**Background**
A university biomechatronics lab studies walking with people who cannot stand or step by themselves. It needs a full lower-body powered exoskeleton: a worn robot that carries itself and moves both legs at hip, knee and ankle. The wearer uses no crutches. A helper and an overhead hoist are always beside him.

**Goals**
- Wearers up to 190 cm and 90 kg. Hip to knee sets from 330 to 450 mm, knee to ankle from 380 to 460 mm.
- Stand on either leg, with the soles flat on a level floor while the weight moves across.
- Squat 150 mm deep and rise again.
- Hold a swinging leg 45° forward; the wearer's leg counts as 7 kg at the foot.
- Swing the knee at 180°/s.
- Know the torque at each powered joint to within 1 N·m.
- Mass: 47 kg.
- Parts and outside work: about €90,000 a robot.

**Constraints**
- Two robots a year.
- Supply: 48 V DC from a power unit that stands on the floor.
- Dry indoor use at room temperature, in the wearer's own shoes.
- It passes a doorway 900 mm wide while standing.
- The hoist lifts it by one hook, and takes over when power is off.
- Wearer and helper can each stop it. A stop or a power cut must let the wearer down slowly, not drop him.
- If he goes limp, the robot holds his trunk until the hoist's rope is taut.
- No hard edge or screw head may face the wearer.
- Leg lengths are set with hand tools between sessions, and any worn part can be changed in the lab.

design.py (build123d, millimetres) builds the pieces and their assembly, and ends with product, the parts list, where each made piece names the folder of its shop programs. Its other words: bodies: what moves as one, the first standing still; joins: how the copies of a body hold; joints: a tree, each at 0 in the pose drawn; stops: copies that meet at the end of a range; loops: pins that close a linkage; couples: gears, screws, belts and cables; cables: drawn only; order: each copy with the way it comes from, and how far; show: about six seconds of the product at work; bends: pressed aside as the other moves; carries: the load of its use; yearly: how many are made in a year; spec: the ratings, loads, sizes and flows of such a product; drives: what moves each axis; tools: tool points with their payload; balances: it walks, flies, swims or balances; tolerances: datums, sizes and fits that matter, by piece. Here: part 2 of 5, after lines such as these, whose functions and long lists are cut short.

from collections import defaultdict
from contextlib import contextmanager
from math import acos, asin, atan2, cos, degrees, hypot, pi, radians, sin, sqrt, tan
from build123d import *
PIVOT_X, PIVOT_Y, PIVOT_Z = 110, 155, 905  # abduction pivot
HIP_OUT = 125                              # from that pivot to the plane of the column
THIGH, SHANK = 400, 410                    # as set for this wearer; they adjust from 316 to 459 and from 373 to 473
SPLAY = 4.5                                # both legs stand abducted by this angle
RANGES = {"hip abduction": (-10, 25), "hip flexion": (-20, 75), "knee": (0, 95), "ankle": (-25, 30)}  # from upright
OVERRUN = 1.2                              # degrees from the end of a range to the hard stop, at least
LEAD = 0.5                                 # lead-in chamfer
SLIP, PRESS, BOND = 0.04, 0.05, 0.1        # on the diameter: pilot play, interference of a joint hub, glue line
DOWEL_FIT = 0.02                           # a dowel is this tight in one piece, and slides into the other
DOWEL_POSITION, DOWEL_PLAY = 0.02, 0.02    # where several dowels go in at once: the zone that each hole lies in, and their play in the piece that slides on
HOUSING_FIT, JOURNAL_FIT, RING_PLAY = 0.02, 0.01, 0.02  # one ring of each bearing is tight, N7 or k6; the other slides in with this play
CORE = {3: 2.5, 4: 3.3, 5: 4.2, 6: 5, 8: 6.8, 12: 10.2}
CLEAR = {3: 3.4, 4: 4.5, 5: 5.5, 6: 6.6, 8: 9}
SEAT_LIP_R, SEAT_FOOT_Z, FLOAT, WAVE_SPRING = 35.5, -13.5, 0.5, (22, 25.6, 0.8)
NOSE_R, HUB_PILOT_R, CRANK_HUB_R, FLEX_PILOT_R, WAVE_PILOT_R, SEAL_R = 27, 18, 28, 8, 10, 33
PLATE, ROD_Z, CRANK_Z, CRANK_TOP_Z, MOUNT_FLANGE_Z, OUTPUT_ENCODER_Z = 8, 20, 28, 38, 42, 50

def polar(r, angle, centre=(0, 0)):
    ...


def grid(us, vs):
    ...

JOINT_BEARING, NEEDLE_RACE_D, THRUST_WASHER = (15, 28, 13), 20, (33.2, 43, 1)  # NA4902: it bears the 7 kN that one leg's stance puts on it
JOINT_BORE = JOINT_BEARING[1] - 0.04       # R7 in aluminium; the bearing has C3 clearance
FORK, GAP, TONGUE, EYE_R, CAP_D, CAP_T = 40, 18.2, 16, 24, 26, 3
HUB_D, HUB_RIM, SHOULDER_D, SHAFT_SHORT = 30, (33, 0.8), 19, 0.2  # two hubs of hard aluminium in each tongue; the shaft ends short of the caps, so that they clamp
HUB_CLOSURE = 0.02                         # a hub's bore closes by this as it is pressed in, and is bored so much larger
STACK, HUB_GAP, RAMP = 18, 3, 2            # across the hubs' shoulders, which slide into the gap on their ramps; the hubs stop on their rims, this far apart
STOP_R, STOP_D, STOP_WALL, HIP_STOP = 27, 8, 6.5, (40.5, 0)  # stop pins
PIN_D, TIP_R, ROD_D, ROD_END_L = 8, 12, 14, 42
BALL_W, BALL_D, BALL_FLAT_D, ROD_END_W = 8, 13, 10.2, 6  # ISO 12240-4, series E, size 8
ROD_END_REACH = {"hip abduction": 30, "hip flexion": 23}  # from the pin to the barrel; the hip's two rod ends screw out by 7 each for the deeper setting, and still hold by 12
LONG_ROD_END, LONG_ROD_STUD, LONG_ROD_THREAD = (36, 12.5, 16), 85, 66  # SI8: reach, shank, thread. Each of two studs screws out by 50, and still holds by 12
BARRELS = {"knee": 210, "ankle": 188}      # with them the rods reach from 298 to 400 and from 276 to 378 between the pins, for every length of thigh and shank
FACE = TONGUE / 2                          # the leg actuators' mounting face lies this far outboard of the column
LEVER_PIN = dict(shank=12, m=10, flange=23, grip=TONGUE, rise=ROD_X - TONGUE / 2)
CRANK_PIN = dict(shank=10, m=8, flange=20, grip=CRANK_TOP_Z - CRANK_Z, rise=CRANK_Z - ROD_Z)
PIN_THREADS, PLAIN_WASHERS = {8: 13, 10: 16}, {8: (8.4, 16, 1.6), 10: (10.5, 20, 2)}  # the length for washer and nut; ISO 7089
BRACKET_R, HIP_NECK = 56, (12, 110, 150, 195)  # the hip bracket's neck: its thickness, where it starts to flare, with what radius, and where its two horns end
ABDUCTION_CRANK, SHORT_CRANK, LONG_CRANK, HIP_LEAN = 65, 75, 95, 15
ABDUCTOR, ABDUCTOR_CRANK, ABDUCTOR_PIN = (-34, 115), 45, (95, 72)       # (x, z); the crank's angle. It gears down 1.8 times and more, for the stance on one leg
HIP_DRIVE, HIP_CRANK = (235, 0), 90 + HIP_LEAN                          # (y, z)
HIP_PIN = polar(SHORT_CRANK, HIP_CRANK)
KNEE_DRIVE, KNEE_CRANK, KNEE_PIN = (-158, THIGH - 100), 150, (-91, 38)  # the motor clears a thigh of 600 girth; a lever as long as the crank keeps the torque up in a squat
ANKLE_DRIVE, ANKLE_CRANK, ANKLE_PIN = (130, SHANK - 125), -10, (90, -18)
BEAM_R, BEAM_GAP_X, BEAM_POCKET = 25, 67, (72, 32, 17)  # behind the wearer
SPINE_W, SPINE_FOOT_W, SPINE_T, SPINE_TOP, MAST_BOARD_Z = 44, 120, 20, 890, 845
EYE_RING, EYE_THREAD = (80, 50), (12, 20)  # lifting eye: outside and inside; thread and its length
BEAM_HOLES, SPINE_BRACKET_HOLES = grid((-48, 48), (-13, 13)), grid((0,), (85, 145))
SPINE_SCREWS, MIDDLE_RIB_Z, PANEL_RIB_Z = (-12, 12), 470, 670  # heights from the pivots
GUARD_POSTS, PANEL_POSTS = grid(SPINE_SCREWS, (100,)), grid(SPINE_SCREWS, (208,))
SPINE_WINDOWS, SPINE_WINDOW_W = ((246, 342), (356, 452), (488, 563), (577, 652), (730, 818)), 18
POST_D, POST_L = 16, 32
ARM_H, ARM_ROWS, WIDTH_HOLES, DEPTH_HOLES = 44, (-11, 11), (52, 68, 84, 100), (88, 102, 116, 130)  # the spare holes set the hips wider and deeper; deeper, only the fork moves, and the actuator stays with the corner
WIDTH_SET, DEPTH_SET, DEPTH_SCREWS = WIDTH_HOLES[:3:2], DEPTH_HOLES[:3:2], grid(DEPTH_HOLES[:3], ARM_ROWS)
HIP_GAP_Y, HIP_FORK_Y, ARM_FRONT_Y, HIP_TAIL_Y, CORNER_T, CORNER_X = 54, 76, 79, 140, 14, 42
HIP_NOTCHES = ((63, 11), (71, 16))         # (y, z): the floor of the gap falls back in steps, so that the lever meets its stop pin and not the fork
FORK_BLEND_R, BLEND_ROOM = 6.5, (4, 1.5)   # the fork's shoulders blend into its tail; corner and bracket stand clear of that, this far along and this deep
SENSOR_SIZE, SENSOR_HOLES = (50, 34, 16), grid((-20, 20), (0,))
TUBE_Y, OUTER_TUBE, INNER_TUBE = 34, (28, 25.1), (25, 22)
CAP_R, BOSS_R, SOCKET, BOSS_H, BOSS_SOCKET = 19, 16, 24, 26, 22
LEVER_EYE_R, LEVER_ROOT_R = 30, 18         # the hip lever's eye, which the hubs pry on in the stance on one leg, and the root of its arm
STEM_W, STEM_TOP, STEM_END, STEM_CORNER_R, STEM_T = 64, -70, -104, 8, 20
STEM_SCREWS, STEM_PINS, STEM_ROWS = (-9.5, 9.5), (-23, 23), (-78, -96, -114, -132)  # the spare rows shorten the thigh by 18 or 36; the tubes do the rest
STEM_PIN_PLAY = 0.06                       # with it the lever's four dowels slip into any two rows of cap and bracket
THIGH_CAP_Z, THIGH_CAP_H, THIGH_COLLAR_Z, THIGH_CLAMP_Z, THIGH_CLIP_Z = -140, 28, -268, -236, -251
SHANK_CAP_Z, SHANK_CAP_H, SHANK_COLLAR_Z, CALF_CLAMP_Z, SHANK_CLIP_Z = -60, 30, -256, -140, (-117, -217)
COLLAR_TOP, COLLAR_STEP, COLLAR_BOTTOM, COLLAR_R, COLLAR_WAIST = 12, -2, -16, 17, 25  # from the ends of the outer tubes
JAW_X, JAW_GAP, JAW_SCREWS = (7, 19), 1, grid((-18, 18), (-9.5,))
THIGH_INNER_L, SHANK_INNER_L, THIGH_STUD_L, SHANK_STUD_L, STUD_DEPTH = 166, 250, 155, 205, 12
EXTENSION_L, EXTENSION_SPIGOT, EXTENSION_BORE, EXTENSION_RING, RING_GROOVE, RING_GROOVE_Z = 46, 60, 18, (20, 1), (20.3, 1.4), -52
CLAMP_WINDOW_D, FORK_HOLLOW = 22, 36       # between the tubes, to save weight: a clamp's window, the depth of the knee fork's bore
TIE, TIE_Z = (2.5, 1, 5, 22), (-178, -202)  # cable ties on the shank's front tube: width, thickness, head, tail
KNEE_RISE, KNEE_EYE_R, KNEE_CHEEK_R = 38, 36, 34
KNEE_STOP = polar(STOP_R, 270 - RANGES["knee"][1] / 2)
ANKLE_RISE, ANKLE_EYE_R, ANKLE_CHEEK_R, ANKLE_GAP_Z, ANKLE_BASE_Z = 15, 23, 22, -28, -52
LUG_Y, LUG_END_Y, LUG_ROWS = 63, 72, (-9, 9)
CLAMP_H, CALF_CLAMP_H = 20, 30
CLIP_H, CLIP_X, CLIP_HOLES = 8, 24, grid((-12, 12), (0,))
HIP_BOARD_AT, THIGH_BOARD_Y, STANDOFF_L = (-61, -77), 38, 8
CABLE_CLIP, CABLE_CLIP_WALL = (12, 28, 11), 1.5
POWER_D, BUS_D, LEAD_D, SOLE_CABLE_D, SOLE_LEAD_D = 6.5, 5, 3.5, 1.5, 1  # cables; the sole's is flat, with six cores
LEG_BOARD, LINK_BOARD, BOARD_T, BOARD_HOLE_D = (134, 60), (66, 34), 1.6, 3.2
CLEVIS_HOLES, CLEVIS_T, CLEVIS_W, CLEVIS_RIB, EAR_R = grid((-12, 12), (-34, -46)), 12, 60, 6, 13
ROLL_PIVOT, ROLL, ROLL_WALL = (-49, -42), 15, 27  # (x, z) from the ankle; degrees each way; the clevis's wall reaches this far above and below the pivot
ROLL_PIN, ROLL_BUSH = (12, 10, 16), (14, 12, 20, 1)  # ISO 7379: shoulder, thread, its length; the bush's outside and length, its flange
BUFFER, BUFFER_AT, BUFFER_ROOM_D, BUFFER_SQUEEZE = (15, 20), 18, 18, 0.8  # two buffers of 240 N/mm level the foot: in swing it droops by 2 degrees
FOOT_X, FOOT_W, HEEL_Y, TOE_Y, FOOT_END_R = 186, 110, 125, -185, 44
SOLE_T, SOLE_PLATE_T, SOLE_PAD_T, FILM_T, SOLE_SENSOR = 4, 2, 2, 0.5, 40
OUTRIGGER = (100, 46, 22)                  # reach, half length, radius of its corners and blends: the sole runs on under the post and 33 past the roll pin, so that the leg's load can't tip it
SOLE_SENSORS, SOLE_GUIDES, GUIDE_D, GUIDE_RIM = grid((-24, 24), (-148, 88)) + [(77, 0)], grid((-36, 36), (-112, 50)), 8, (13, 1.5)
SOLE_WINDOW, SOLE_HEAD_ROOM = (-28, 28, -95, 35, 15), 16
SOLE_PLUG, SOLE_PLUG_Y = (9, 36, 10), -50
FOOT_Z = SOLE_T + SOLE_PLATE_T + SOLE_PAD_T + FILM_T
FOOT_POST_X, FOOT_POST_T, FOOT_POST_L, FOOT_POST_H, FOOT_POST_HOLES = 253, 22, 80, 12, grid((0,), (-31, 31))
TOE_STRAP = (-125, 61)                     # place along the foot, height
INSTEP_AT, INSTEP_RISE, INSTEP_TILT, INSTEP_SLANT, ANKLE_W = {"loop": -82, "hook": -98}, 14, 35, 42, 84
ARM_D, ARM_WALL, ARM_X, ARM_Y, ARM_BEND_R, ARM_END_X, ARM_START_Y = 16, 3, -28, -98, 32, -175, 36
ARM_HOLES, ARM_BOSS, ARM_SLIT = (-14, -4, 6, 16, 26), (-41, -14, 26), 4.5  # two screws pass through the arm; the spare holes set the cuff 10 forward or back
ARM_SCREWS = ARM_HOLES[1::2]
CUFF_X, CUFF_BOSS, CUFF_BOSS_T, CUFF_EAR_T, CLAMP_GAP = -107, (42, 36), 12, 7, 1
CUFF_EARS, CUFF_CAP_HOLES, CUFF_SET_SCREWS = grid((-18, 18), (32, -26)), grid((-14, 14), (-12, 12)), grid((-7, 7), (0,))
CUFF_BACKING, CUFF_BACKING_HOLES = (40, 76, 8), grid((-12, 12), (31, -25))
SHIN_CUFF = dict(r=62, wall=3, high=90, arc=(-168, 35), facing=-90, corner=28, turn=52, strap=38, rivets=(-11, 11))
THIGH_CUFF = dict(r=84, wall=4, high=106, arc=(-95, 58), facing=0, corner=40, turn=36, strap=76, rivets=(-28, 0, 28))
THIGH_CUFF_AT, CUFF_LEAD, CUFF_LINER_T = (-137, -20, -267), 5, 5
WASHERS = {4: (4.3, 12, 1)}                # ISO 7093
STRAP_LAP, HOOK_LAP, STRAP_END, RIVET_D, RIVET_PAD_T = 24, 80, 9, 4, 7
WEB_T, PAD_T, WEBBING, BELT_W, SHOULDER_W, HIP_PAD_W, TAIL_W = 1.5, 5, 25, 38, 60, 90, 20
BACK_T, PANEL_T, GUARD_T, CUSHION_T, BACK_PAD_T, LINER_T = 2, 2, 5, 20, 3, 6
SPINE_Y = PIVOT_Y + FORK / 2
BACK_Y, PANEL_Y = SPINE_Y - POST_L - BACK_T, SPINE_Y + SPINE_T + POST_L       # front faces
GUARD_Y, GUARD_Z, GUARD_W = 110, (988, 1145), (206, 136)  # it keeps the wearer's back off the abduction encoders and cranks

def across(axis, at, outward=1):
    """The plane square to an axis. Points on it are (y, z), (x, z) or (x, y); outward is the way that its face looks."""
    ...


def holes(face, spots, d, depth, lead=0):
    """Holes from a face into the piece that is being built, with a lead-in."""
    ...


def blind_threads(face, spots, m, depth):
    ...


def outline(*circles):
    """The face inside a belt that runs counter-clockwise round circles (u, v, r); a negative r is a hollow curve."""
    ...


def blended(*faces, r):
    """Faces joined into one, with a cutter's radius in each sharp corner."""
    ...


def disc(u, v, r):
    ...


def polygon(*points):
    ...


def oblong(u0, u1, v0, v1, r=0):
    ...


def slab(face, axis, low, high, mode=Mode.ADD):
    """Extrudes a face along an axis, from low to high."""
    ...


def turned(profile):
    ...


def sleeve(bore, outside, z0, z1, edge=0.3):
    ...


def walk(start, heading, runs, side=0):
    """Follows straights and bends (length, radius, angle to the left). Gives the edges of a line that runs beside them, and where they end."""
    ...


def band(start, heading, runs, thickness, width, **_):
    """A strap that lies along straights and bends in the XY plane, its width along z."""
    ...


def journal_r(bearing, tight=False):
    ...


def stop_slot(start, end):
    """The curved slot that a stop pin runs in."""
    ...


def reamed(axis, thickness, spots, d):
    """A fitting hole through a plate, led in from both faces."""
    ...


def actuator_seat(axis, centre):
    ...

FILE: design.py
def make_wave_spring():
    bore, outside, high = WAVE_SPRING
    with BuildPart() as spring:
        turned(sleeve(bore, outside, -high, 0, 0.1))
    return spring.part


def make_gear_seal():
    with BuildPart() as seal:
        Torus(SEAL_R + 0.5, 0.5)
    return seal.part


def bearing_ring(size, outer):
    """A row of balls or crossed rollers is a ridge on the inner ring, which runs in the outer ring's groove"""
    bore, outside, width = size
    r, ridge = (NEEDLE_RACE_D / 2, 0) if size == JOINT_BEARING else (bore / 2 + 0.16 * (outside - bore), 0.18 * (outside - bore))
    r, seat = (r + 0.2, outside / 2) if outer else (r, bore / 2)
    row = [(r, width / 2 - ridge), (r + ridge, width / 2), (r, width / 2 + ridge)] if ridge else []
    with BuildPart() as part:
        turned([(seat, 0, 0.3), (r, 0), *row, (r, width), (seat, width, 0.3)])
    return part.part


# ================================================================ joints and rods
SEAT_Z = STACK / 2
SHAFT_END_Z = SEAT_Z + JOINT_BEARING[2]
JOINT_SHAFT = [(CORE[6] / 2, SHAFT_SHORT - SHAFT_END_Z), (journal_r(JOINT_BEARING), SHAFT_SHORT - SHAFT_END_Z, LEAD), (journal_r(JOINT_BEARING), SHAFT_END_Z - SHAFT_SHORT, LEAD), (CORE[6] / 2, SHAFT_END_Z - SHAFT_SHORT)]
HUB_BORE = JOINT_BEARING[0] + HUB_CLOSURE
JOINT_HUB = [(HUB_BORE / 2, HUB_GAP / 2, 0.3), ((HUB_D + PRESS) / 2, HUB_GAP / 2, LEAD), ((HUB_D + PRESS) / 2, TONGUE / 2), (HUB_RIM[0] / 2, TONGUE / 2), (HUB_RIM[0] / 2, TONGUE / 2 + HUB_RIM[1], 0.2),
             (SHOULDER_D / 2 + RAMP, TONGUE / 2 + HUB_RIM[1]), (SHOULDER_D / 2, SEAT_Z), (HUB_BORE / 2, SEAT_Z, 0.3)]  # pressed in up to its rim, with retaining compound; the rim centres the thrust washer
SHAFT_THREAD, ROD_THREAD, SHORTEST_ROD = 12, 22, 50
JOINT_CAP = [(CLEAR[6] / 2, 0, 0.3), (SHOULDER_D / 2, 0), (SHOULDER_D / 2, 0.4), (CAP_D / 2, 0.4, 0.3), (CAP_D / 2, CAP_T, LEAD), (CLEAR[6] / 2, CAP_T, 0.3)]  # its rim shields the needles and keeps the outer ring in
POST, GUARD_POST, GUARD_SPACER = (sleeve(CLEAR[6], POST_D, 0, length, LEAD) for length in (POST_L, SPINE_Y - GUARD_Y - GUARD_T, BACK_Y - GUARD_Y - GUARD_T))


def make_joint_shaft():
    with BuildPart() as shaft:
        turned(JOINT_SHAFT)
        for side in (1, -1):
            holes(across("z", side * (SHAFT_END_Z - SHAFT_SHORT), side), [(0, 0)], 6, SHAFT_THREAD)
    return shaft.part


def make_joint_hub():
    with BuildPart() as hub:
        turned(JOINT_HUB)
    return hub.part


def make_joint_cap():
    with BuildPart() as cap:
        turned(JOINT_CAP)
    return cap.part


def make_thrust_washer():
    bore, outside, thickness = THRUST_WASHER
    with BuildPart() as washer:
        turned([(bore / 2, 0, 0.1), (outside / 2, 0, 0.1), (outside / 2, thickness, LEAD), (bore / 2, thickness, 0.1)])
    return washer.part


def pin_threads(m, grip, rise, **_):
    """Size, tip and end of a linkage pin's two threads; z = 0 under its flange. Each runs out under its washer."""
    return [(m, -grip - PIN_THREADS[m], -grip - 1.5), (PIN_D, rise + BALL_W / 2 + PIN_THREADS[PIN_D], rise + BALL_W / 2 + LEAD)]


def pin_profile(shank, m, flange, grip, rise):
    (_, tail, _), (_, tip, _) = pin_threads(m, grip, rise)
    seat, journal, shoulder = (shank + DOWEL_FIT) / 2, (PIN_D - RING_PLAY) / 2, rise - BALL_W / 2
    return [(0, tail), (m / 2, tail, 1), (m / 2, 1 - grip), (seat, 1 - grip, LEAD), (seat, 0), (flange / 2, 0, 0.3), (flange / 2, 2.5), (BALL_FLAT_D / 2, shoulder), (journal, shoulder), (journal, tip, 1), (0, tip)]


def linkage_pin(sizes):
    with BuildPart() as pin:
        turned(pin_profile(**sizes))
    return pin.part


def make_lever_pin():
    return linkage_pin(LEVER_PIN)


def make_crank_pin():
    return linkage_pin(CRANK_PIN)


def make_post():
    with BuildPart() as post:
        turned(POST)
    return post.part


def make_guard_post():
    with BuildPart() as post:
        turned(GUARD_POST)
    return post.part


def make_guard_spacer():
    with BuildPart() as spacer:
        turned(GUARD_SPACER)
    return spacer.part


# actuator, crank length, crank angle and lever pin of each linkage
LINKAGES = {"hip abduction": (ABDUCTOR, ABDUCTION_CRANK, ABDUCTOR_CRANK, tuple(Vector(*ABDUCTOR_PIN).rotate(Axis.Z, SPLAY))[:2]), "hip flexion": (HIP_DRIVE, SHORT_CRANK, HIP_CRANK, HIP_PIN),
            "knee": (KNEE_DRIVE, LONG_CRANK, KNEE_CRANK, KNEE_PIN), "ankle": (ANKLE_DRIVE, SHORT_CRANK, ANKLE_CRANK, ANKLE_PIN)}


def pin_distance(joint):
    drive, length, angle, pin = LINKAGES[joint]
    tip = polar(length, angle, drive)
    return hypot(tip[0] - pin[0], tip[1] - pin[1])


def rod_length(joint):
    """The rod ends, or the studs of the two rods that span a telescope, take up the rest."""
    return BARRELS.get(joint) or max(SHORTEST_ROD, 2 * round(pin_distance(joint) / 2 - ROD_END_REACH[joint]))


def rod_thread(joint):
    return LONG_ROD_THREAD if joint in BARRELS else min(ROD_THREAD, rod_length(joint) / 2 - 9)


def rod_profile(joint):
    half = rod_length(joint) / 2
    return [(0, -half), (ROD_D / 2, -half, 1), (ROD_D / 2, half, 1), (0, half)]


def push_rod(joint):
    half = rod_length(joint) / 2
    with BuildPart() as rod:
        turned(rod_profile(joint))
        for side in (1, -1):  # both threads are right-handed, so the length is set by half turns of a rod end
            blind_threads(across("z", side * half, side), [(0, 0)], 8, rod_thread(joint))
    return rod.part


def make_abduction_rod():
    return push_rod("hip abduction")


def make_hip_rod():
    return push_rod("hip flexion")


def make_knee_rod():
    return push_rod("knee")


def make_ankle_rod():
    return push_rod("ankle")


def make_rod_end():
    with BuildPart() as end:
        slab(disc(0, 0, TIP_R), "z", -ROD_END_W / 2, ROD_END_W / 2)
        slab(disc(0, 0, 4), "x", TIP_R - 2, ROD_END_L)
        Sphere(BALL_D / 2 + 0.02, rotation=(0, 0, 90), mode=Mode.SUBTRACT)
    return end.part


def make_female_rod_end():
    reach, shank, deep = LONG_ROD_END
    with BuildPart() as end:
        slab(disc(0, 0, TIP_R), "z", -ROD_END_W / 2, ROD_END_W / 2)
        slab(disc(0, 0, 4), "x", TIP_R - 2, reach)
        slab(disc(0, 0, shank / 2), "x", TIP_R + 2, reach)
        holes(across("x", reach), [(0, 0)], 8, deep)
        Sphere(BALL_D / 2 + 0.02, rotation=(0, 0, 90), mode=Mode.SUBTRACT)
    return end.part


def make_rod_ball():
    with BuildPart() as ball:
        Sphere(BALL_D / 2)
        Box(BALL_D, BALL_D, BALL_W, mode=Mode.INTERSECT)
        Hole(PIN_D / 2)
    return ball.part


# ================================================================ pelvis
def make_pelvis_beam():
    with BuildPart() as beam:
        slab(outline((-PIVOT_X, 0, BEAM_R), (PIVOT_X, 0, BEAM_R)), "y", -FORK / 2, FORK / 2)
        wide, high, deep = BEAM_POCKET
        for side in (1, -1):
            slab(oblong(*sorted((side * BEAM_GAP_X, side * 2 * PIVOT_X)), -GAP / 2, GAP / 2, 6.5), "z", -BEAM_R, BEAM_R, Mode.SUBTRACT)
        for face in (-FORK / 2, FORK / 2 - deep):
            slab(oblong(-wide / 2, wide / 2, -high / 2, high / 2, 7), "y", face, face + deep, Mode.SUBTRACT)
        reamed("y", FORK, grid((-PIVOT_X, PIVOT_X), (0,)), JOINT_BORE)
        reamed("y", FORK, grid((STOP_R - PIVOT_X, PIVOT_X - STOP_R), (0,)), STOP_D - DOWEL_FIT)
        blind_threads(across("y", FORK / 2), BEAM_HOLES, 8, 20)
        blind_threads(across("z", BEAM_R), SENSOR_HOLES, 3, 6.5)
    return beam.part


def make_spine():
    with BuildPart() as spine:
        slab(blended(oblong(-SPINE_W / 2, SPINE_W / 2, 0, SPINE_TOP), oblong(-SPINE_FOOT_W / 2, SPINE_FOOT_W / 2, -BEAM_R, BEAM_R), r=6), "y", 0, SPINE_T)
        r = SPINE_WINDOW_W / 2
        for low, high in SPINE_WINDOWS:
            slab(outline((0, low + r, r), (0, high - r, r)), "y", 0, SPINE_T, Mode.SUBTRACT)
        back = across("y", SPINE_T)
        holes(back, BEAM_HOLES, CLEAR[8], SPINE_T)
        holes(back, SPINE_BRACKET_HOLES + grid(SPINE_SCREWS, (*BACK_RIBS, PANEL_RIB_Z)) + PANEL_POSTS + GUARD_POSTS, 6, SPINE_T)
        blind_threads(across("z", SPINE_TOP), [(0, SPINE_T / 2)], EYE_THREAD[0], EYE_THREAD[1] + 4)
        for side in (1, -1):
            blind_threads(across("x", side * SPINE_W / 2, side), [(SPINE_T / 2, MAST_BOARD_Z + v) for _, v in LINK_BOARD_HOLES], 3, 8)
    return spine.part


def make_lifting_eye():
    (outside, inside), (m, length) = EYE_RING, EYE_THREAD
    with BuildPart() as eye:
        turned([(0, -length), (m / 2, -length, 1), (m / 2, 0), (15, 0, 0.5), (15, 6), (10, 14), (0, 14)])
        with Locations(Pos(0, 0, outside / 2 + 3) * Rot(90, 0, 0)):
            Torus((outside + inside) / 4, (outside - inside) / 4)
    return eye.part


def make_abduction_bracket():
    x, z, foot = PIVOT_X + ABDUCTOR[0], ABDUCTOR[1], SPINE_FOOT_W / 2 - 6
    with BuildPart() as bracket:
        slab(outline((-foot, -BEAM_R + 6, 6), (foot, -BEAM_R + 6, 6), (foot + 36, 22, -30), (x, z, BRACKET_R), (-x, z, BRACKET_R), (-foot - 36, 22, -30)), "y", -PLATE / 2, PLATE / 2)
        for side in (1, -1):
            actuator_seat("y", (side * x, z))
        slab(outline((-30, 42, 15), (30, 42, 15)), "y", -PLATE / 2, PLATE / 2, Mode.SUBTRACT)
        holes(across("y", PLATE / 2), BEAM_HOLES, CLEAR[8], PLATE)
        holes(across("y", PLATE / 2), SPINE_BRACKET_HOLES, CLEAR[6], PLATE)
    return bracket.part


# ================================================================ hip arm
def make_hip_tongue():
    end, half = WIDTH_HOLES[-1] + 12, ARM_H / 2
    last, first = (180 - angle for angle in RANGES["hip abduction"])
    with BuildPart() as tongue:
        arm = outline((0, -half, 0), (end - 7, 7 - half, 7), (*ABDUCTOR_PIN, TIP_R), (end - 56, half + 16, -16), (0, half, 0))
        eye = outline((0, 0, EYE_R), *((*polar(STOP_R, angle), STOP_D / 2 + 0.5 + STOP_WALL) for angle in (first, (first + last) / 2, last)))
        slab(blended(eye, arm, r=7), "y", -TONGUE / 2, TONGUE / 2)
        slab(stop_slot(first, last), "y", -TONGUE / 2, TONGUE / 2, Mode.SUBTRACT)
        reamed("y", TONGUE, [(0, 0)], HUB_D)
        reamed("y", TONGUE, [ABDUCTOR_PIN], LEVER_PIN["shank"])
        reamed("y", TONGUE, grid(WIDTH_HOLES, (0,)), PIN_D + DOWEL_PLAY)
        holes(across("y", TONGUE / 2), grid(WIDTH_HOLES, ARM_ROWS), CLEAR[6], TONGUE)
    return tongue.part


def make_hip_corner():
    x0, x1, y0, y1, nose = CORNER_X - HIP_OUT, -FACE, ARM_FRONT_Y, PIVOT_Y - TONGUE / 2, BLEND_ROOM[0]
    with BuildPart() as corner:
        slab(outline((x1 - nose, y0 + nose, nose), (x1 - 2, y1 - 2, 2), (x0 + 2, y1 - 2, 2), (x0 + 2, y1 - CORNER_T + 2, 2), (x1 - CORNER_T - 9, y1 - CORNER_T - 9, -9), (x1 - CORNER_T + 2, y0 + 2, 2)), "z", -ARM_H / 2, ARM_H / 2)
        width = [x - HIP_OUT for x in WIDTH_SET]
        for face, screws, pins in ((across("y", y1), width, width), (across("x", x1), DEPTH_HOLES[:3], DEPTH_SET)):
            holes(face, grid(screws, ARM_ROWS), 6, CORNER_T)
            holes(face, grid(pins, (0,)), PIN_D - DOWEL_FIT, CORNER_T, LEAD)
    return corner.part


def make_hip_fork():
    """On one leg the stance twists it: the throat behind the gap ties the two cheeks to the tail."""
    half = ARM_H / 2
    with BuildPart() as fork:
        slab(blended(disc(0, 0, EYE_R + 1), oblong(0, HIP_TAIL_Y, -half, half), r=7), "x", -FORK / 2, FORK / 2)
        slab(oblong(-GAP / 2, GAP / 2, -2 * EYE_R, HIP_GAP_Y, 6.5), "z", -2 * half, 2 * half, Mode.SUBTRACT)
        for y, z in HIP_NOTCHES:
            slab(oblong(-GAP / 2, GAP / 2, 0, y, 6.5), "z", z, 2 * half, Mode.SUBTRACT)
        for side in (1, -1):
            slab(oblong(*sorted((side * TONGUE / 2, side * FORK)), HIP_FORK_Y, 2 * HIP_TAIL_Y, FORK_BLEND_R), "z", -ARM_H, ARM_H, Mode.SUBTRACT)
        reamed("x", FORK, [(0, 0)], JOINT_BORE)
        reamed("x", FORK, [HIP_STOP], STOP_D - DOWEL_FIT)  # the lever's arm meets this pin in flexion, its stem in extension
        reamed("x", TONGUE, grid(DEPTH_HOLES, (0,)), PIN_D + DOWEL_PLAY)
        holes(across("x", TONGUE / 2), grid(DEPTH_HOLES, ARM_ROWS), CLEAR[6], TONGUE)
    return fork.part


def make_hip_bracket():
    """The rod pulls outboard of it, so its neck is thicker than the ring that the actuator stiffens."""
    y, half, (thick, flare, r, horns) = ARM_FRONT_Y, ARM_H / 2, HIP_NECK
    with BuildPart() as bracket:
        slab(outline((y + 3, half - 3, 3), (y + 3, 3 - half, 3), (flare, -half - r, -r), (*HIP_DRIVE, BRACKET_R), (flare, half + r, -r)), "x", -PLATE / 2, thick - PLATE / 2)
        slab(disc(*HIP_DRIVE, BRACKET_R + 1) + oblong(horns, HIP_DRIVE[0], -2 * BRACKET_R, 2 * BRACKET_R), "x", PLATE / 2, thick, Mode.SUBTRACT)
        slab(oblong(0, y + BLEND_ROOM[0], -ARM_H, ARM_H), "x", -PLATE, BLEND_ROOM[1] - PLATE / 2, Mode.SUBTRACT)
        actuator_seat("x", HIP_DRIVE)
        holes(across("x", -PLATE / 2, -1), grid(DEPTH_SET, (0,)), PIN_D + DOWEL_PLAY, thick, LEAD)
        holes(across("x", thick - PLATE / 2), DEPTH_SCREWS, CLEAR[6], thick)
    return bracket.part


# ================================================================ thigh
def make_hip_lever():
    half = STEM_W / 2
    with BuildPart() as lever:
        front, back = ((side * (half + 11), STEM_TOP + 6) for side in (-1, 1))
        stem = polygon((-half, STEM_END), (half, STEM_END), (half, STEM_TOP), back, front, (-half, STEM_TOP))
        slab(blended(outline((0, 0, LEVER_EYE_R), (*front, 0), (*back, 0)), outline((0, 0, LEVER_ROOT_R), (*HIP_PIN, TIP_R)), stem, r=5.5), "x", -TONGUE / 2, TONGUE / 2)
        reamed("x", TONGUE, [(0, 0)], HUB_D)
        reamed("x", TONGUE, [HIP_PIN], LEVER_PIN["shank"])
        reamed("x", TONGUE, grid(STEM_PINS, STEM_ROWS[:2]), PIN_D - DOWEL_FIT)
        holes(across("x", TONGUE / 2), grid(STEM_SCREWS, STEM_ROWS[:2]), CLEAR[6], TONGUE)
    return lever.part


TUBES = grid((0,), (-TUBE_Y, TUBE_Y))


def twin(r):
    return outline(*((*centre, r) for centre in TUBES))


def figure_eight(r, waist):
    return blended(*(disc(*centre, r) for centre in TUBES), oblong(-waist / 2, waist / 2, -TUBE_Y, TUBE_Y), r=4.5)


def make_thigh_cap():
    """The whole leg hangs on its post, so the holes there are blind and leave the inboard face whole."""
    bottom, back, face = THIGH_CAP_Z - THIGH_CAP_H, -FACE - STEM_T, across("x", -FACE)
    with BuildPart() as cap:
        plan = outline((0, -TUBE_Y, CAP_R), (0, TUBE_Y, CAP_R), *((back + STEM_CORNER_R, y, STEM_CORNER_R) for y in (STEM_W / 2, -STEM_W / 2)))
        slab(plan, "z", bottom, THIGH_CAP_Z)
        post = blended(oblong(-STEM_W / 2, STEM_W / 2, bottom, STEM_TOP), oblong(-2 * TUBE_Y, 2 * TUBE_Y, 2 * bottom, THIGH_CAP_Z), r=STEM_CORNER_R)
        slab(post, "x", back, -FACE)
        slab(plan, "z", bottom, STEM_TOP, Mode.INTERSECT)
        holes(across("z", bottom, -1), TUBES + [(0, 0)], OUTER_TUBE[0] + BOND, SOCKET, LEAD)  # the middle one saves weight
        holes(across("z", bottom, -1), [(0, 0)], CLEAR[8], THIGH_CAP_H)
        blind_threads(face, grid(STEM_SCREWS, STEM_ROWS), 6, 13)
        holes(face, grid(STEM_PINS, STEM_ROWS), PIN_D + STEM_PIN_PLAY, 9, LEAD)
        holes(face, grid(STEM_PINS, STEM_ROWS), PIN_D - 0.15, 11)
    return cap.part

def make_knee_bracket():
    half, (y, z) = STEM_W / 2, (KNEE_DRIVE[0], KNEE_DRIVE[1] - THIGH)
    with BuildPart() as bracket:
        slab(outline((half - 4, THIGH_CAP_Z + 4, 4), (half - STEM_CORNER_R, STEM_TOP - STEM_CORNER_R, STEM_CORNER_R), (-40, STEM_TOP + 40, -40), (y, z, BRACKET_R), (-65, THIGH_CAP_Z - 40, -40)), "x", -PLATE / 2, PLATE / 2)
        actuator_seat("x", (y, z))
        reamed("x", PLATE, grid(STEM_PINS, STEM_ROWS), PIN_D + STEM_PIN_PLAY)
        holes(across("x", PLATE / 2), grid(STEM_SCREWS, STEM_ROWS), CLEAR[6], PLATE)
        holes(across("x", PLATE / 2), [(HIP_BOARD_AT[0] + u, HIP_BOARD_AT[1]) for u, _ in CLIP_HOLES], 3, PLATE)
    return bracket.part


def make_length_lock():
    """Bonded to the outer tubes above its step; below it, the jaw presses the inner tubes into its open bores."""
    with BuildPart() as collar:
        slab(figure_eight(COLLAR_R, COLLAR_WAIST), "z", COLLAR_BOTTOM, COLLAR_TOP)
        top = across("z", COLLAR_TOP)
        holes(top, TUBES, OUTER_TUBE[0] + BOND, COLLAR_TOP, LEAD)
        holes(across("z", COLLAR_BOTTOM, -1), TUBES, OUTER_TUBE[1], -COLLAR_BOTTOM, LEAD)
        holes(top, [(0, 0)], CLEAR[8], COLLAR_TOP - COLLAR_BOTTOM)
        slab(oblong(JAW_X[0] - JAW_GAP, 2 * COLLAR_R, -2 * TUBE_Y, 2 * TUBE_Y), "z", COLLAR_BOTTOM, COLLAR_STEP, Mode.SUBTRACT)
        holes(across("x", JAW_X[0] - JAW_GAP), JAW_SCREWS, 4, COLLAR_WAIST)
    return collar.part


def make_lock_jaw():
    inner, outer = JAW_X
    with BuildPart() as jaw:
        slab(Pos(outer - COLLAR_R, 0) * twin(COLLAR_R) & oblong(inner, 2 * outer, -2 * TUBE_Y, 2 * TUBE_Y), "z", COLLAR_BOTTOM, COLLAR_STEP - JAW_GAP)
        holes(across("z", COLLAR_STEP), TUBES, INNER_TUBE[0], -COLLAR_BOTTOM)
        holes(across("x", outer), JAW_SCREWS, CLEAR[4], outer)
    return jaw.part


def make_thigh_clamp():
    face, y, half = THIGH_CUFF_AT[0] + cuff_flat(**THIGH_CUFF) + CUFF_BACKING[2], THIGH_CUFF_AT[1], CUFF_BACKING[0] / 2
    with BuildPart() as clamp:
        slab(blended(twin(CAP_R), oblong(face, 0, y - half, y + half, 2), r=6.5), "z", -CLAMP_H / 2, CLAMP_H / 2)
        reamed("z", CLAMP_H, TUBES, OUTER_TUBE[0] + BOND)
        holes(across("z", CLAMP_H / 2), [(0, 0)], CLAMP_WINDOW_D, CLAMP_H)
        blind_threads(across("x", face, -1), [(y + u, 0) for u, _ in CUFF_BACKING_HOLES[::2]], 5, 15)
    return clamp.part


def tube_tongue(rise, eye):
    """Two sockets for the inner tubes on a tongue that carries the joint's shaft."""
    with BuildPart() as tongue:
        slab(figure_eight(BOSS_R, TONGUE), "z", rise, rise + BOSS_H)
        web = blended(eye, oblong(-2 * TUBE_Y, 2 * TUBE_Y, rise, 4 * rise + 40), r=6.5) & oblong(-TUBE_Y - 8, TUBE_Y + 8, -2 * TUBE_Y, rise + 1)
        slab(web.faces()[0], "x", -TONGUE / 2, TONGUE / 2)
        top = across("z", rise + BOSS_H)
        holes(top, TUBES, INNER_TUBE[0] + BOND, BOSS_SOCKET, LEAD)
        blind_threads(top, [(0, 0)], 8, STUD_DEPTH + 2)
        reamed("x", TONGUE, [(0, 0)], HUB_D)
    return tongue.part


def make_knee_tongue():
    """The stop pin runs in a closed slot, which the fork's cheeks cover at every angle."""
    sweep = RANGES["knee"][1] / 2
    with BuildPart() as tongue:
        add(tube_tongue(KNEE_RISE, outline((0, 0, KNEE_EYE_R), (0, KNEE_RISE + 6, KNEE_EYE_R - 5))))
        slab(stop_slot(270 - sweep, 270 + sweep), "x", -TONGUE / 2, TONGUE / 2, Mode.SUBTRACT)
    return tongue.part


def make_ankle_tongue():
    """Its two facets meet the floor of the fork's gap, as stops."""
    (down, up), floor = RANGES["ankle"], oblong(-2 * TUBE_Y, 2 * TUBE_Y, 3 * ANKLE_GAP_Z, ANKLE_GAP_Z)
    eye = oblong(-TUBE_Y, TUBE_Y, -ANKLE_EYE_R, ANKLE_RISE + 6) - floor.rotate(Axis.Z, OVERRUN - down) - floor.rotate(Axis.Z, -OVERRUN - up)
    return tube_tongue(ANKLE_RISE, eye.faces()[0])


def tube(size, length):
    with BuildPart() as part:
        turned([(size[1] / 2, 0), (size[0] / 2, 0, 0.3), (size[0] / 2, length, 0.3), (size[1] / 2, length)])
    return part.part


SPIGOT_R = (INNER_TUBE[1] - BOND) / 2
TUBE_EXTENSION = [(EXTENSION_BORE / 2, -EXTENSION_SPIGOT), (SPIGOT_R, -EXTENSION_SPIGOT, LEAD), (SPIGOT_R, 0), (INNER_TUBE[0] / 2, 0, 0.3), (INNER_TUBE[0] / 2, EXTENSION_L, 1), (EXTENSION_BORE / 2, EXTENSION_L)]


def make_tube_extension():
    """It runs in the outer tube; an O-ring keeps it in the inner one."""
    root, wide = RING_GROOVE
    with BuildPart() as plug:
        turned(TUBE_EXTENSION)
        slab(disc(0, 0, SPIGOT_R + 1) - disc(0, 0, root / 2), "z", RING_GROOVE_Z - wide / 2, RING_GROOVE_Z + wide / 2, Mode.SUBTRACT)
    return plug.part


def make_extension_ring():
    with BuildPart() as seal:
        Torus((RING_GROOVE[0] + INNER_TUBE[1]) / 4, EXTENSION_RING[1] / 2)
    return seal.part


THIGH_OUTER_L = THIGH_CAP_Z - THIGH_CAP_H + SOCKET - THIGH_COLLAR_Z
SHANK_OUTER_L = SHANK_CAP_Z - SHANK_CAP_H + SOCKET - SHANK_COLLAR_Z


# ================================================================ shank
def lug_holes(z):
    """Two screws and a dowel hold the ankle bracket at each lug."""
    holes(across("x", FACE), [(LUG_Y, z + row) for row in LUG_ROWS], 6, TONGUE)
    holes(across("x", FACE), [(LUG_Y, z)], 6 - DOWEL_FIT, TONGUE, 0.3)


def make_knee_fork():
    bottom = SHANK_CAP_Z - SHANK_CAP_H
    with BuildPart() as fork:
        slab(blended(twin(FORK / 2), oblong(-TONGUE / 2, TONGUE / 2, -80, 80), r=4.5) & oblong(-FORK, FORK, -58, 58), "z", bottom, SHANK_CAP_Z)
        cheek = blended(outline((0, 0, KNEE_CHEEK_R), (0, SHANK_CAP_Z, 25)), oblong(-2 * TUBE_Y, 2 * TUBE_Y, 3 * SHANK_CAP_Z, SHANK_CAP_Z), r=7) & oblong(-TUBE_Y, TUBE_Y, SHANK_CAP_Z - 1, 2 * KNEE_CHEEK_R)
        slab(cheek.faces()[0], "x", -FORK / 2, FORK / 2)
        slab(oblong(-2 * TUBE_Y, 2 * TUBE_Y, -KNEE_EYE_R - 5, 2 * KNEE_CHEEK_R), "x", -GAP / 2, GAP / 2, Mode.SUBTRACT)
        lever = blended(outline((*KNEE_PIN, TIP_R), (-58, bottom + 15, 15)), oblong(-58, LUG_END_Y, bottom, SHANK_CAP_Z), r=6.5)
        slab(lever, "x", -TONGUE / 2, TONGUE / 2)
        holes(across("z", bottom, -1), TUBES, OUTER_TUBE[0] + BOND, SOCKET, LEAD)
        holes(across("z", bottom, -1), [(0, 0)], OUTER_TUBE[0] + BOND, FORK_HOLLOW, LEAD)
        reamed("x", FORK, [(0, 0)], JOINT_BORE)
        reamed("x", FORK, [KNEE_STOP], STOP_D - DOWEL_FIT)
        reamed("x", TONGUE, [KNEE_PIN], LEVER_PIN["shank"])
        lug_holes(SHANK_CAP_Z - SHANK_CAP_H / 2)
    return fork.part


def make_calf_clamp():
    """Two screws close its slit on the cuff's arm, and pass through the arm."""
    half, (x, front, rear) = CALF_CLAMP_H / 2, ARM_BOSS
    with BuildPart() as clamp:
        slab(blended(twin(CAP_R), oblong(-FACE, FACE, 0, LUG_END_Y), oblong(x, 0, front, rear), r=4.5), "z", -half, half)
        reamed("z", CALF_CLAMP_H, TUBES, OUTER_TUBE[0] + BOND)
        holes(across("z", half), [(0, 0)], CLAMP_WINDOW_D, CALF_CLAMP_H)
        lug_holes(0)
        holes(across("y", -TUBE_Y, -1), [(ARM_X, 0)], ARM_D + 0.1, 2 * TUBE_Y)
        slab(oblong(2 * x, ARM_X, -ARM_SLIT / 2, ARM_SLIT / 2), "y", -TUBE_Y, TUBE_Y, Mode.SUBTRACT)
        holes(across("z", half), grid((ARM_X,), ARM_SCREWS), 5.1, CALF_CLAMP_H)
    return clamp.part


ANKLE_BRACKET_PINS = grid((LUG_Y,), (SHANK_CAP_Z - SHANK_CAP_H / 2, CALF_CLAMP_Z))
ANKLE_BRACKET_HOLES = [(y, z + row) for y, z in ANKLE_BRACKET_PINS for row in LUG_ROWS]


def make_ankle_bracket():
    centre, front = (ANKLE_DRIVE[0], ANKLE_DRIVE[1] - SHANK), LUG_Y - 8
    with BuildPart() as bracket:
        slab(outline((front + 6, SHANK_CAP_Z - 4, 6), (front + 6, CALF_CLAMP_Z - 11, 6), (*centre, BRACKET_R)), "x", -PLATE / 2, PLATE / 2)
        actuator_seat("x", centre)
        reamed("x", PLATE, ANKLE_BRACKET_PINS, 6)
        holes(across("x", PLATE / 2), ANKLE_BRACKET_HOLES, CLEAR[6], PLATE)
    return bracket.part


def make_board_clip():
    r = (OUTER_TUBE[0] + BOND) / 2
    with BuildPart() as clip:
        slab(blended(*(disc(*centre, r + 2) for centre in TUBES), oblong(9, CLIP_X - 5, -TUBE_Y + 4, TUBE_Y - 4), r=1), "z", -CLIP_H / 2, CLIP_H / 2)
        for y, _ in CLIP_HOLES:
            slab(oblong(y - 3.5, y + 3.5, -CLIP_H / 2, CLIP_H / 2), "x", CLIP_X - 6, CLIP_X)
        holes(across("z", CLIP_H / 2), TUBES, 2 * r, CLIP_H)
        holes(across("x", CLIP_X), CLIP_HOLES, 2.3, 11)
    return clip.part


def make_thigh_board_clip():
    """It holds its board beside the rear tube, clear of the length lock's screws and nuts; on a short thigh the ankle bracket passes behind its overhang."""
    r, spots = (OUTER_TUBE[0] + BOND) / 2, [(THIGH_BOARD_Y + y, z) for y, z in CLIP_HOLES]
    with BuildPart() as clip:
        slab(blended(disc(0, TUBE_Y, r + 2), oblong(9, CLIP_X - 5, spots[0][0] - 5, spots[1][0] - 3), r=1), "z", -CLIP_H / 2, CLIP_H / 2)
        slab(oblong(spots[0][0] - 3.5, spots[1][0] + 3.5, -CLIP_H / 2, CLIP_H / 2), "x", CLIP_X - 7, CLIP_X - 3)
        for y, _ in spots:
            slab(oblong(y - 3.5, y + 3.5, -CLIP_H / 2, CLIP_H / 2), "x", CLIP_X - 7, CLIP_X)
        holes(across("z", CLIP_H / 2), TUBES[1:], 2 * r, CLIP_H)
        holes(across("x", CLIP_X), spots, 2.3, 9)
    return clip.part


def make_cable_clip():
    (long, wide, high), wall = CABLE_CLIP, CABLE_CLIP_WALL
    with BuildPart() as clip:
        slab(oblong(-wide / 2, wide / 2, 0, high, 1), "x", -long / 2, long / 2)
        slab(oblong(wall - wide / 2, wide / 2 - wall, wall, high - wall, 1), "x", -long / 2, long / 2, Mode.SUBTRACT)
    return clip.part


TIED_X = -(OUTER_TUBE[0] + LEAD_D) / 2 - 0.2


def make_cable_tie():
    """Round a tube and a lead on its inner side."""
    (wide, thick, head, tail), r = TIE, OUTER_TUBE[0] / 2
    with BuildPart() as tie:
        slab(outline((0, 0, r + thick), (TIED_X, 0, LEAD_D / 2 + 0.2 + thick)), "z", -wide / 2, wide / 2)
        slab(oblong(-head / 2, head / 2, -r - head, -r, LEAD), "z", -head / 2, head / 2)
        slab(oblong(-thick / 2, thick / 2, -r - head - tail, -r), "z", -wide / 2, wide / 2)
        slab(outline((0, 0, r), (TIED_X, 0, LEAD_D / 2 + 0.2)), "z", -head, head, Mode.SUBTRACT)
    return tie.part


LEG_BOARD_HOLES = [(u, v) for u in (-50, 50) for v, _ in CLIP_HOLES]
LINK_BOARD_HOLES = [(0, v) for v, _ in CLIP_HOLES]


def board(size, spots):
    with BuildPart() as part:
        slab(oblong(-size[0] / 2, size[0] / 2, -size[1] / 2, size[1] / 2), "z", 0, BOARD_T)
        holes(across("z", BOARD_T), spots, BOARD_HOLE_D, BOARD_T)
    return part.part


def make_leg_board():
    return board(LEG_BOARD, LEG_BOARD_HOLES)


def make_link_board():
    return board(LINK_BOARD, LINK_BOARD_HOLES)


# ================================================================ foot
LEG = Pos(PIVOT_X, 0, PIVOT_Z) * Rot(0, -SPLAY, 0) * Pos(HIP_OUT, 0, 0)
KNEE = LEG * Pos(0, 0, -THIGH)
ANKLE = KNEE * Pos(0, 0, -SHANK)


def make_ankle_fork():
    r = ANKLE_CHEEK_R
    with BuildPart() as fork:
        slab(outline((0, 0, r), (4 - r, ANKLE_BASE_Z + 4, 4), (r, ANKLE_BASE_Z, 0)), "x", -FORK / 2, FORK / 2)
        slab(oblong(-2 * r, 2 * r, ANKLE_GAP_Z, 2 * r), "x", -GAP / 2, GAP / 2, Mode.SUBTRACT)
        half = (ANKLE_GAP_Z - ANKLE_BASE_Z) / 2
        slab(outline((0, ANKLE_BASE_Z + half, half), (40, ANKLE_BASE_Z + half, half), (*ANKLE_PIN, TIP_R), (40, ANKLE_GAP_Z + 20, -20)), "x", -TONGUE / 2, TONGUE / 2)
        reamed("x", FORK, [(0, 0)], JOINT_BORE)
        reamed("x", TONGUE, [ANKLE_PIN], LEVER_PIN["shank"])
        holes(across("x", FORK / 2), CLEVIS_HOLES, CLEAR[6], FORK)
    return fork.part


WALL_X = -FORK / 2 - CLEVIS_T


def make_camber_clevis():
    """Two ribs take the ankle fork between them, and with it the ankle's torque; its wall is the stop of the foot's roll."""
    (x, z), rib, groove = ROLL_PIVOT, CLEVIS_RIB - FORK / 2, ANKLE_CHEEK_R + 0.05
    with BuildPart() as clevis:
        slab(outline((x, z, EAR_R), (WALL_X, z - ROLL_WALL, 0), (WALL_X + 7, z - ROLL_WALL, 0), (rib, ANKLE_BASE_Z, 0), (rib, ANKLE_GAP_Z, 0), (WALL_X + 9, z + ROLL_WALL, 0), (WALL_X, z + ROLL_WALL, 0)), "y", -CLEVIS_W / 2, CLEVIS_W / 2)
        slab(oblong(-FORK / 2, 0, -groove, groove), "z", 2 * ANKLE_BASE_Z, 0, Mode.SUBTRACT)
        slab(oblong(-4 * FORK, WALL_X, -FORK / 2, FORK / 2), "z", 2 * ANKLE_BASE_Z, 0, Mode.SUBTRACT)
        holes(across("x", -FORK / 2), CLEVIS_HOLES, 6, CLEVIS_T)
        reamed("y", CLEVIS_W, [ROLL_PIVOT], ROLL_PIN[0])
    return clevis.part


FOOT_POST = Pos(FOOT_POST_X, 0, FOOT_Z + PLATE)
ROLL_AXIS = ANKLE * Pos(ROLL_PIVOT[0], 0, ROLL_PIVOT[1])
POST_PIVOT = tuple((FOOT_POST.inverse() * ROLL_AXIS).position)[::2]  # the sole lies flat under the splayed leg
POST_NECK, WALL_GAP = FORK - 2 * ROLL_BUSH[3] - 0.2, WALL_X - ROLL_PIVOT[0]
BUFFER_SEATS = [(POST_PIVOT[0] + (WALL_GAP - v * sin(radians(SPLAY))) / cos(radians(SPLAY)) + BUFFER_SQUEEZE - BUFFER[1], POST_PIVOT[1] + v) for v in (BUFFER_AT, -BUFFER_AT)]


def make_foot_post():
    """Two facets beside the pivot lie flat on the clevis's wall at the ends of the roll."""
    (x, z), half, foot, neck = POST_PIVOT, FOOT_POST_T / 2, FOOT_POST_L / 2, POST_NECK / 2
    top, nose = z + ROLL_WALL + 4, x + WALL_GAP - 1
    walls = [Pos(x, z) * oblong(WALL_GAP, 3 * WALL_GAP, -2 * z, 2 * z).rotate(Axis.Z, SPLAY + roll) for roll in (ROLL, -ROLL)]
    with BuildPart() as post:
        slab(outline((-foot, 0, 0), (foot, 0, 0), (foot - 2, FOOT_POST_H - 2, 2), (neck + 4.5, FOOT_POST_H + 4.5, -4.5), (neck - 4, top - 4, 4), (4 - neck, top - 4, 4),
                     (-neck - 4.5, FOOT_POST_H + 4.5, -4.5), (2 - foot, FOOT_POST_H - 2, 2)), "x", -half, nose)
        slab(oblong(-half, half, 0, z) + (oblong(-half, nose, FOOT_POST_H, top) - walls[0] - walls[1]), "y", -foot, foot, Mode.INTERSECT)
        reamed("y", POST_NECK, [POST_PIVOT], ROLL_BUSH[0] - HOUSING_FIT)
        for floor, high in BUFFER_SEATS:
            holes(across("x", nose), [(0, high)], BUFFER_ROOM_D, nose - floor)
        holes(across("z", 0, -1), FOOT_POST_HOLES, 8, FOOT_POST_H)
    return post.part


def make_roll_pin():
    shoulder, m, long = ROLL_PIN
    with BuildPart() as pin:
        turned([(0, -CLEVIS_W - long), (m / 2, -CLEVIS_W - long, 1), (m / 2, -CLEVIS_W), ((shoulder - SLIP) / 2, -CLEVIS_W, 0.3), ((shoulder - SLIP) / 2, 0), (9, 0), (9, 9, 1), (0, 9)])
        slab(hexagon(6), "z", 4, 9, Mode.SUBTRACT)
    return pin.part


def make_roll_bush():
    outside, long, rim, thick = ROLL_BUSH
    with BuildPart() as bush:
        turned([(ROLL_PIN[0] / 2, thick - long, 0.2), (outside / 2, thick - long, 0.4), (outside / 2, 0), (rim / 2, 0), (rim / 2, thick), (ROLL_PIN[0] / 2, thick, 0.3)])
    return bush.part


def make_roll_buffer():
    with BuildPart() as buffer:
        turned([(0, 0), (BUFFER[0] / 2, 0, LEAD), (BUFFER[0] / 2, BUFFER[1], 1), (0, BUFFER[1])])
    return buffer.part


def sole_outline():
    (reach, half, corner), x, r = OUTRIGGER, FOOT_W / 2 - FOOT_END_R, FOOT_END_R
    return blended(outline((-x, TOE_Y + r, r), (x, TOE_Y + r, r), (x, HEEL_Y - r, r), (-x, HEEL_Y - r, r)), oblong(0, reach, -half, half, corner), r=corner)


POST_SCREWS = [(FOOT_POST_X - FOOT_X, y) for _, y in FOOT_POST_HOLES]


def make_foot_plate():
    """Turned over for the other foot, so both edges are tapped for either instep strap."""
    with BuildPart() as plate:
        slab(sole_outline(), "z", -PLATE / 2, PLATE / 2)
        holes(across("z", PLATE / 2), POST_SCREWS, CLEAR[8], PLATE)
        holes(across("z", PLATE / 2), SOLE_GUIDES, 4, PLATE)
        for side in (1, -1):
            blind_threads(across("x", side * FOOT_W / 2, side), grid((TOE_STRAP[0], *INSTEP_AT.values()), (0,)), 4, 10)
        blind_threads(across("y", HEEL_Y), [(0, 0)], 4, 10)
    return plate.part


def make_sole():
    with BuildPart() as sole:
        slab(sole_outline(), "z", -SOLE_T / 2, SOLE_T / 2)
        holes(across("z", SOLE_T / 2), SOLE_GUIDES, GUIDE_RIM[0] + 2, SOLE_T)
        holes(across("z", SOLE_T / 2), POST_SCREWS, SOLE_HEAD_ROOM, SOLE_T)
    return sole.part


def make_sole_plate():
    """It backs the tread and slides on four guides, which take all shear and peel: the sensors feel only what presses on them"""
    with BuildPart() as plate:
        slab(sole_outline() - oblong(*SOLE_WINDOW), "z", -SOLE_PLATE_T / 2, SOLE_PLATE_T / 2)
        holes(across("z", SOLE_PLATE_T / 2), SOLE_GUIDES, GUIDE_D + 0.3, SOLE_PLATE_T)
        holes(across("z", SOLE_PLATE_T / 2), POST_SCREWS, SOLE_HEAD_ROOM, SOLE_PLATE_T)
    return plate.part


def make_sole_plug():
    """The sensors' leads end in it, on the plate's inner edge."""
    thick, long, high = SOLE_PLUG
    with BuildPart() as plug:
        slab(oblong(-thick, 0, -long / 2, long / 2, 2), "z", -high, 0)
    return plug.part


GUIDE_L = FOOT_Z - SOLE_T + GUIDE_RIM[1]
SOLE_GUIDE = [(CLEAR[4] / 2, 0, 2.25), (GUIDE_RIM[0] / 2, 0, 0.3), (GUIDE_RIM[0] / 2, GUIDE_RIM[1]), (GUIDE_D / 2, GUIDE_RIM[1]), (GUIDE_D / 2, GUIDE_L, 0.3), (CLEAR[4] / 2, GUIDE_L)]


def make_sole_guide():
    with BuildPart() as guide:
        turned(SOLE_GUIDE)
    return guide.part


def sole_square(thickness):
    with BuildPart() as square:
        slab(oblong(-SOLE_SENSOR / 2, SOLE_SENSOR / 2, -SOLE_SENSOR / 2, SOLE_SENSOR / 2, 3), "z", 0, thickness)
    return square.part


def make_sole_pad():
    return sole_square(SOLE_PAD_T)


def make_sole_sensor():
    return sole_square(FILM_T)


# ================================================================ cuffs
def cuff_flat(r, wall, corner, turn, **_):
    """How far the outer face of a shell's flat lies from its centre."""
    return wall + corner + (r - corner) * cos(radians(turn)) + CUFF_LEAD * sin(radians(turn))


CUFF_FRONT_Y = ARM_Y + CLAMP_GAP / 2 + CUFF_BOSS_T
SHIN_CUFF_AT = (CUFF_X, CUFF_FRONT_Y + cuff_flat(**SHIN_CUFF), CALF_CLAMP_Z)


def cuff_layer(side, inset, spots, r, arc, facing, corner, turn, **_):
    """The line that runs this far outside a shell's inner face and ends inset degrees short of it, with countersunk holes (across, up, size) in its flat."""
    flat, first, last = 2 * ((r - corner) * sin(radians(turn)) - CUFF_LEAD * cos(radians(turn))), arc[0] + inset, arc[1] - inset
    runs = [(0, r + side, facing - turn - first), (CUFF_LEAD, corner + side, turn), (flat, corner + side, turn), (CUFF_LEAD, r + side, last - facing - turn)]
    return dict(start=polar(r + side, first), heading=first + 90, runs=runs, sunk=[(run_length(runs[:2]) + flat / 2 + u, -z, m) for u, z, m in spots])


def cuff_shell(sizes, spots, m, up):
    """Its screws lie flush inside it. The right shell is the left one's mirror image in z, and is fitted upside down."""
    r, wall = sizes["r"], sizes["wall"]
    shell, inset = cuff_layer(wall / 2, 0, [(u, up * z, m) for u, z in spots], **sizes), STRAP_LAP / 2 * (r + wall / 2) / r
    rivets = [(along, z, RIVET_D + 0.1) for along in (inset, run_length(shell["runs"]) - inset) for z in sizes["rivets"]]
    return dict(shell, holes=rivets, thickness=wall, width=sizes["high"], corner=10)


def cuff_liner(sizes):
    """It covers the screws, and stands above the rivets' heads"""
    return dict(cuff_layer(-CUFF_LINER_T / 2, degrees(STRAP_LAP / sizes["r"]) + 1, [], **sizes), thickness=CUFF_LINER_T, width=sizes["high"], corner=2)


def rivet_places(r, wall, arc, rivets, **_):
    """On the shell's outer face."""
    inset = degrees(STRAP_LAP / 2 / r)
    return [Plane(Vector(*polar(r + wall, a), z), z_dir=polar(1, a)).location for a in (arc[0] + inset, arc[1] - inset) for z in rivets]


def rivet_grip(wall, **_):
    return wall + WEB_T + WASHERS[RIVET_D][2]


def make_left_shin_cuff():
    return strap("Left shin cuff")


def make_right_shin_cuff():
    return strap("Right shin cuff")


def make_left_thigh_cuff():
    return strap("Left thigh cuff")


def make_right_thigh_cuff():
    return strap("Right thigh cuff")


def make_shin_liner():
    return strap("Shin liner")


def make_thigh_liner():
    return strap("Thigh liner")


def rivet_pad(r, strap, rivets, **_):
    """Foam on a strap's riveted end, with a pocket for each washer and head. Its middle lies on x, and its origin in the shell's centre."""
    face, half = r - WEB_T, degrees(STRAP_LAP / 2 / r)
    middle = face - RIVET_PAD_T / 2
    with BuildPart() as pad:
        band(polar(middle, -half), 90 - half, [(0, middle, 2 * half)], RIVET_PAD_T, strap)
        holes(across("x", face), [(0, z) for z in rivets], WASHERS[RIVET_D][1] + 1, WASHERS[RIVET_D][2] + 0.6 * RIVET_D + 0.2)
    return pad.part


def make_shin_rivet_pad():
    return rivet_pad(**SHIN_CUFF)


def make_thigh_rivet_pad():
    return rivet_pad(**THIGH_CUFF)


def make_cuff_backing():
    """It spreads the thigh clamp's hold over the height of the shell."""
    (wide, high, thick), middle = CUFF_BACKING, sum(z for _, z in CUFF_BACKING_HOLES) / 4
    with BuildPart() as backing:
        slab(oblong(-wide / 2, wide / 2, middle - high / 2, middle + high / 2, 6), "x", 0, thick)
        holes(across("x", thick), CUFF_BACKING_HOLES[::2], CLEAR[5], thick)
        holes(across("x", thick), CUFF_BACKING_HOLES[1::2], 5, thick)
    return backing.part


ARM_RUNS = [(ARM_START_Y - ARM_Y - ARM_BEND_R, ARM_BEND_R, -90), (ARM_X - ARM_END_X - ARM_BEND_R, 0, 0)]


def make_cuff_arm():
    """Bent from tube; 250 MPa at the knee's peak torque, with its holes on the neutral axis."""
    with BuildPart() as arm:
        sweep(Plane((ARM_X, ARM_START_Y, 0), z_dir=(0, -1, 0)) * (disc(0, 0, ARM_D / 2) - disc(0, 0, ARM_D / 2 - ARM_WALL)).faces()[0], Wire(walk((ARM_X, ARM_START_Y), -90, ARM_RUNS)[0]))
        holes(across("z", ARM_D / 2), grid((ARM_X,), ARM_HOLES), 5.1, ARM_D)
    return arm.part


def make_cuff_plate():
    """Origin on the arm's axis."""
    wide, high = CUFF_BOSS
    back = CLAMP_GAP / 2 + CUFF_BOSS_T
    with BuildPart() as plate:
        boss = oblong(-wide / 2, wide / 2, -high / 2, high / 2, 5)
        slab(blended(boss, *(outline((x * 0.6, z * 0.4, 6.5), (x, z, 6.5)) for x, z in CUFF_EARS), r=3.5), "y", back - CUFF_EAR_T, back)
        slab(boss, "y", CLAMP_GAP / 2, back)
        holes(across("x", wide / 2), [(0, 0)], ARM_D, wide)
        holes(across("y", back), CUFF_CAP_HOLES, 4, CUFF_BOSS_T)
        holes(across("y", back), CUFF_EARS, 4, CUFF_EAR_T)
    return plate.part


def make_cuff_cap():
    wide, high = CUFF_BOSS
    with BuildPart() as cap:
        slab(oblong(-wide / 2, wide / 2, -high / 2, high / 2, 5), "y", -CLAMP_GAP / 2 - CUFF_BOSS_T, -CLAMP_GAP / 2)
        holes(across("x", wide / 2), [(0, 0)], ARM_D, wide)
        holes(across("y", 0), CUFF_CAP_HOLES, CLEAR[4], 2 * CUFF_BOSS_T)
        holes(across("y", 0), CUFF_SET_SCREWS, 3, 2 * CUFF_BOSS_T)
    return cap.part


# ================================================================ straps: each lies along straights and bends; holes are (length along it, across, d)
# Cuffs and feet close with a hook strap that lies on a loop strap; the hooks and loops are not drawn
def cuff_strap(hook, r, arc, strap, rivets, **_):
    """Riveted inside the shell, under washers."""
    inner, lap = r - WEB_T / 2, degrees(STRAP_LAP / r)
    turn = lap + (360 - arc[1] + arc[0] + degrees(HOOK_LAP / r)) / 2
    start, way, runs = arc[0] + lap, -1, [(0, inner, -turn)]
    if hook:  # past the shell it rises by its own thickness, to lie on the loop strap
        shift, rest = inner / 2, 2
        rise = sqrt((shift + WEB_T) ** 2 + rest ** 2 - shift ** 2)
        bend = degrees(atan2(rise, shift) + atan2(rest, shift + WEB_T))
        start, way, runs = arc[1] - lap, 1, [(0, inner, lap), (rise, inner - shift, bend), (rest, inner + WEB_T, turn - lap - bend)]
    return dict(start=polar(inner, start), heading=start + 90 * way, runs=runs, thickness=WEB_T, width=strap, holes=[(inner * radians(lap) / 2, z, RIVET_D + 0.1) for z in rivets])


def toe_strap(hook):
    half, r, way = (FOOT_W + WEB_T) / 2, 44, 1 if hook else -1
    runs = [(STRAP_END + TOE_STRAP[1] - r + (WEB_T if hook else 0), r, 90 * way), (2 * (half - r), r + way * WEB_T, 40 * way)]
    return dict(start=(way * half, -STRAP_END), heading=90, runs=runs, thickness=WEB_T, width=WEBBING, holes=[(STRAP_END, 0, CLEAR[4])])


# An instep strap winds half a turn round the slanting arch of the foot, and then lies in a plane that falls toward the heel. The origin is the foot plate's.
ARCH_WAY, ARCH_UP = Vector(0, *polar(1, INSTEP_TILT)), Vector(0, *polar(1, INSTEP_TILT + 90))
RISING, FALLING = Vector(0, *polar(1, INSTEP_TILT + 90 - INSTEP_SLANT)), Vector(0, *polar(1, INSTEP_TILT - 90 + INSTEP_SLANT))
HEEL_UP = Vector(1, 0, 0).cross(FALLING)
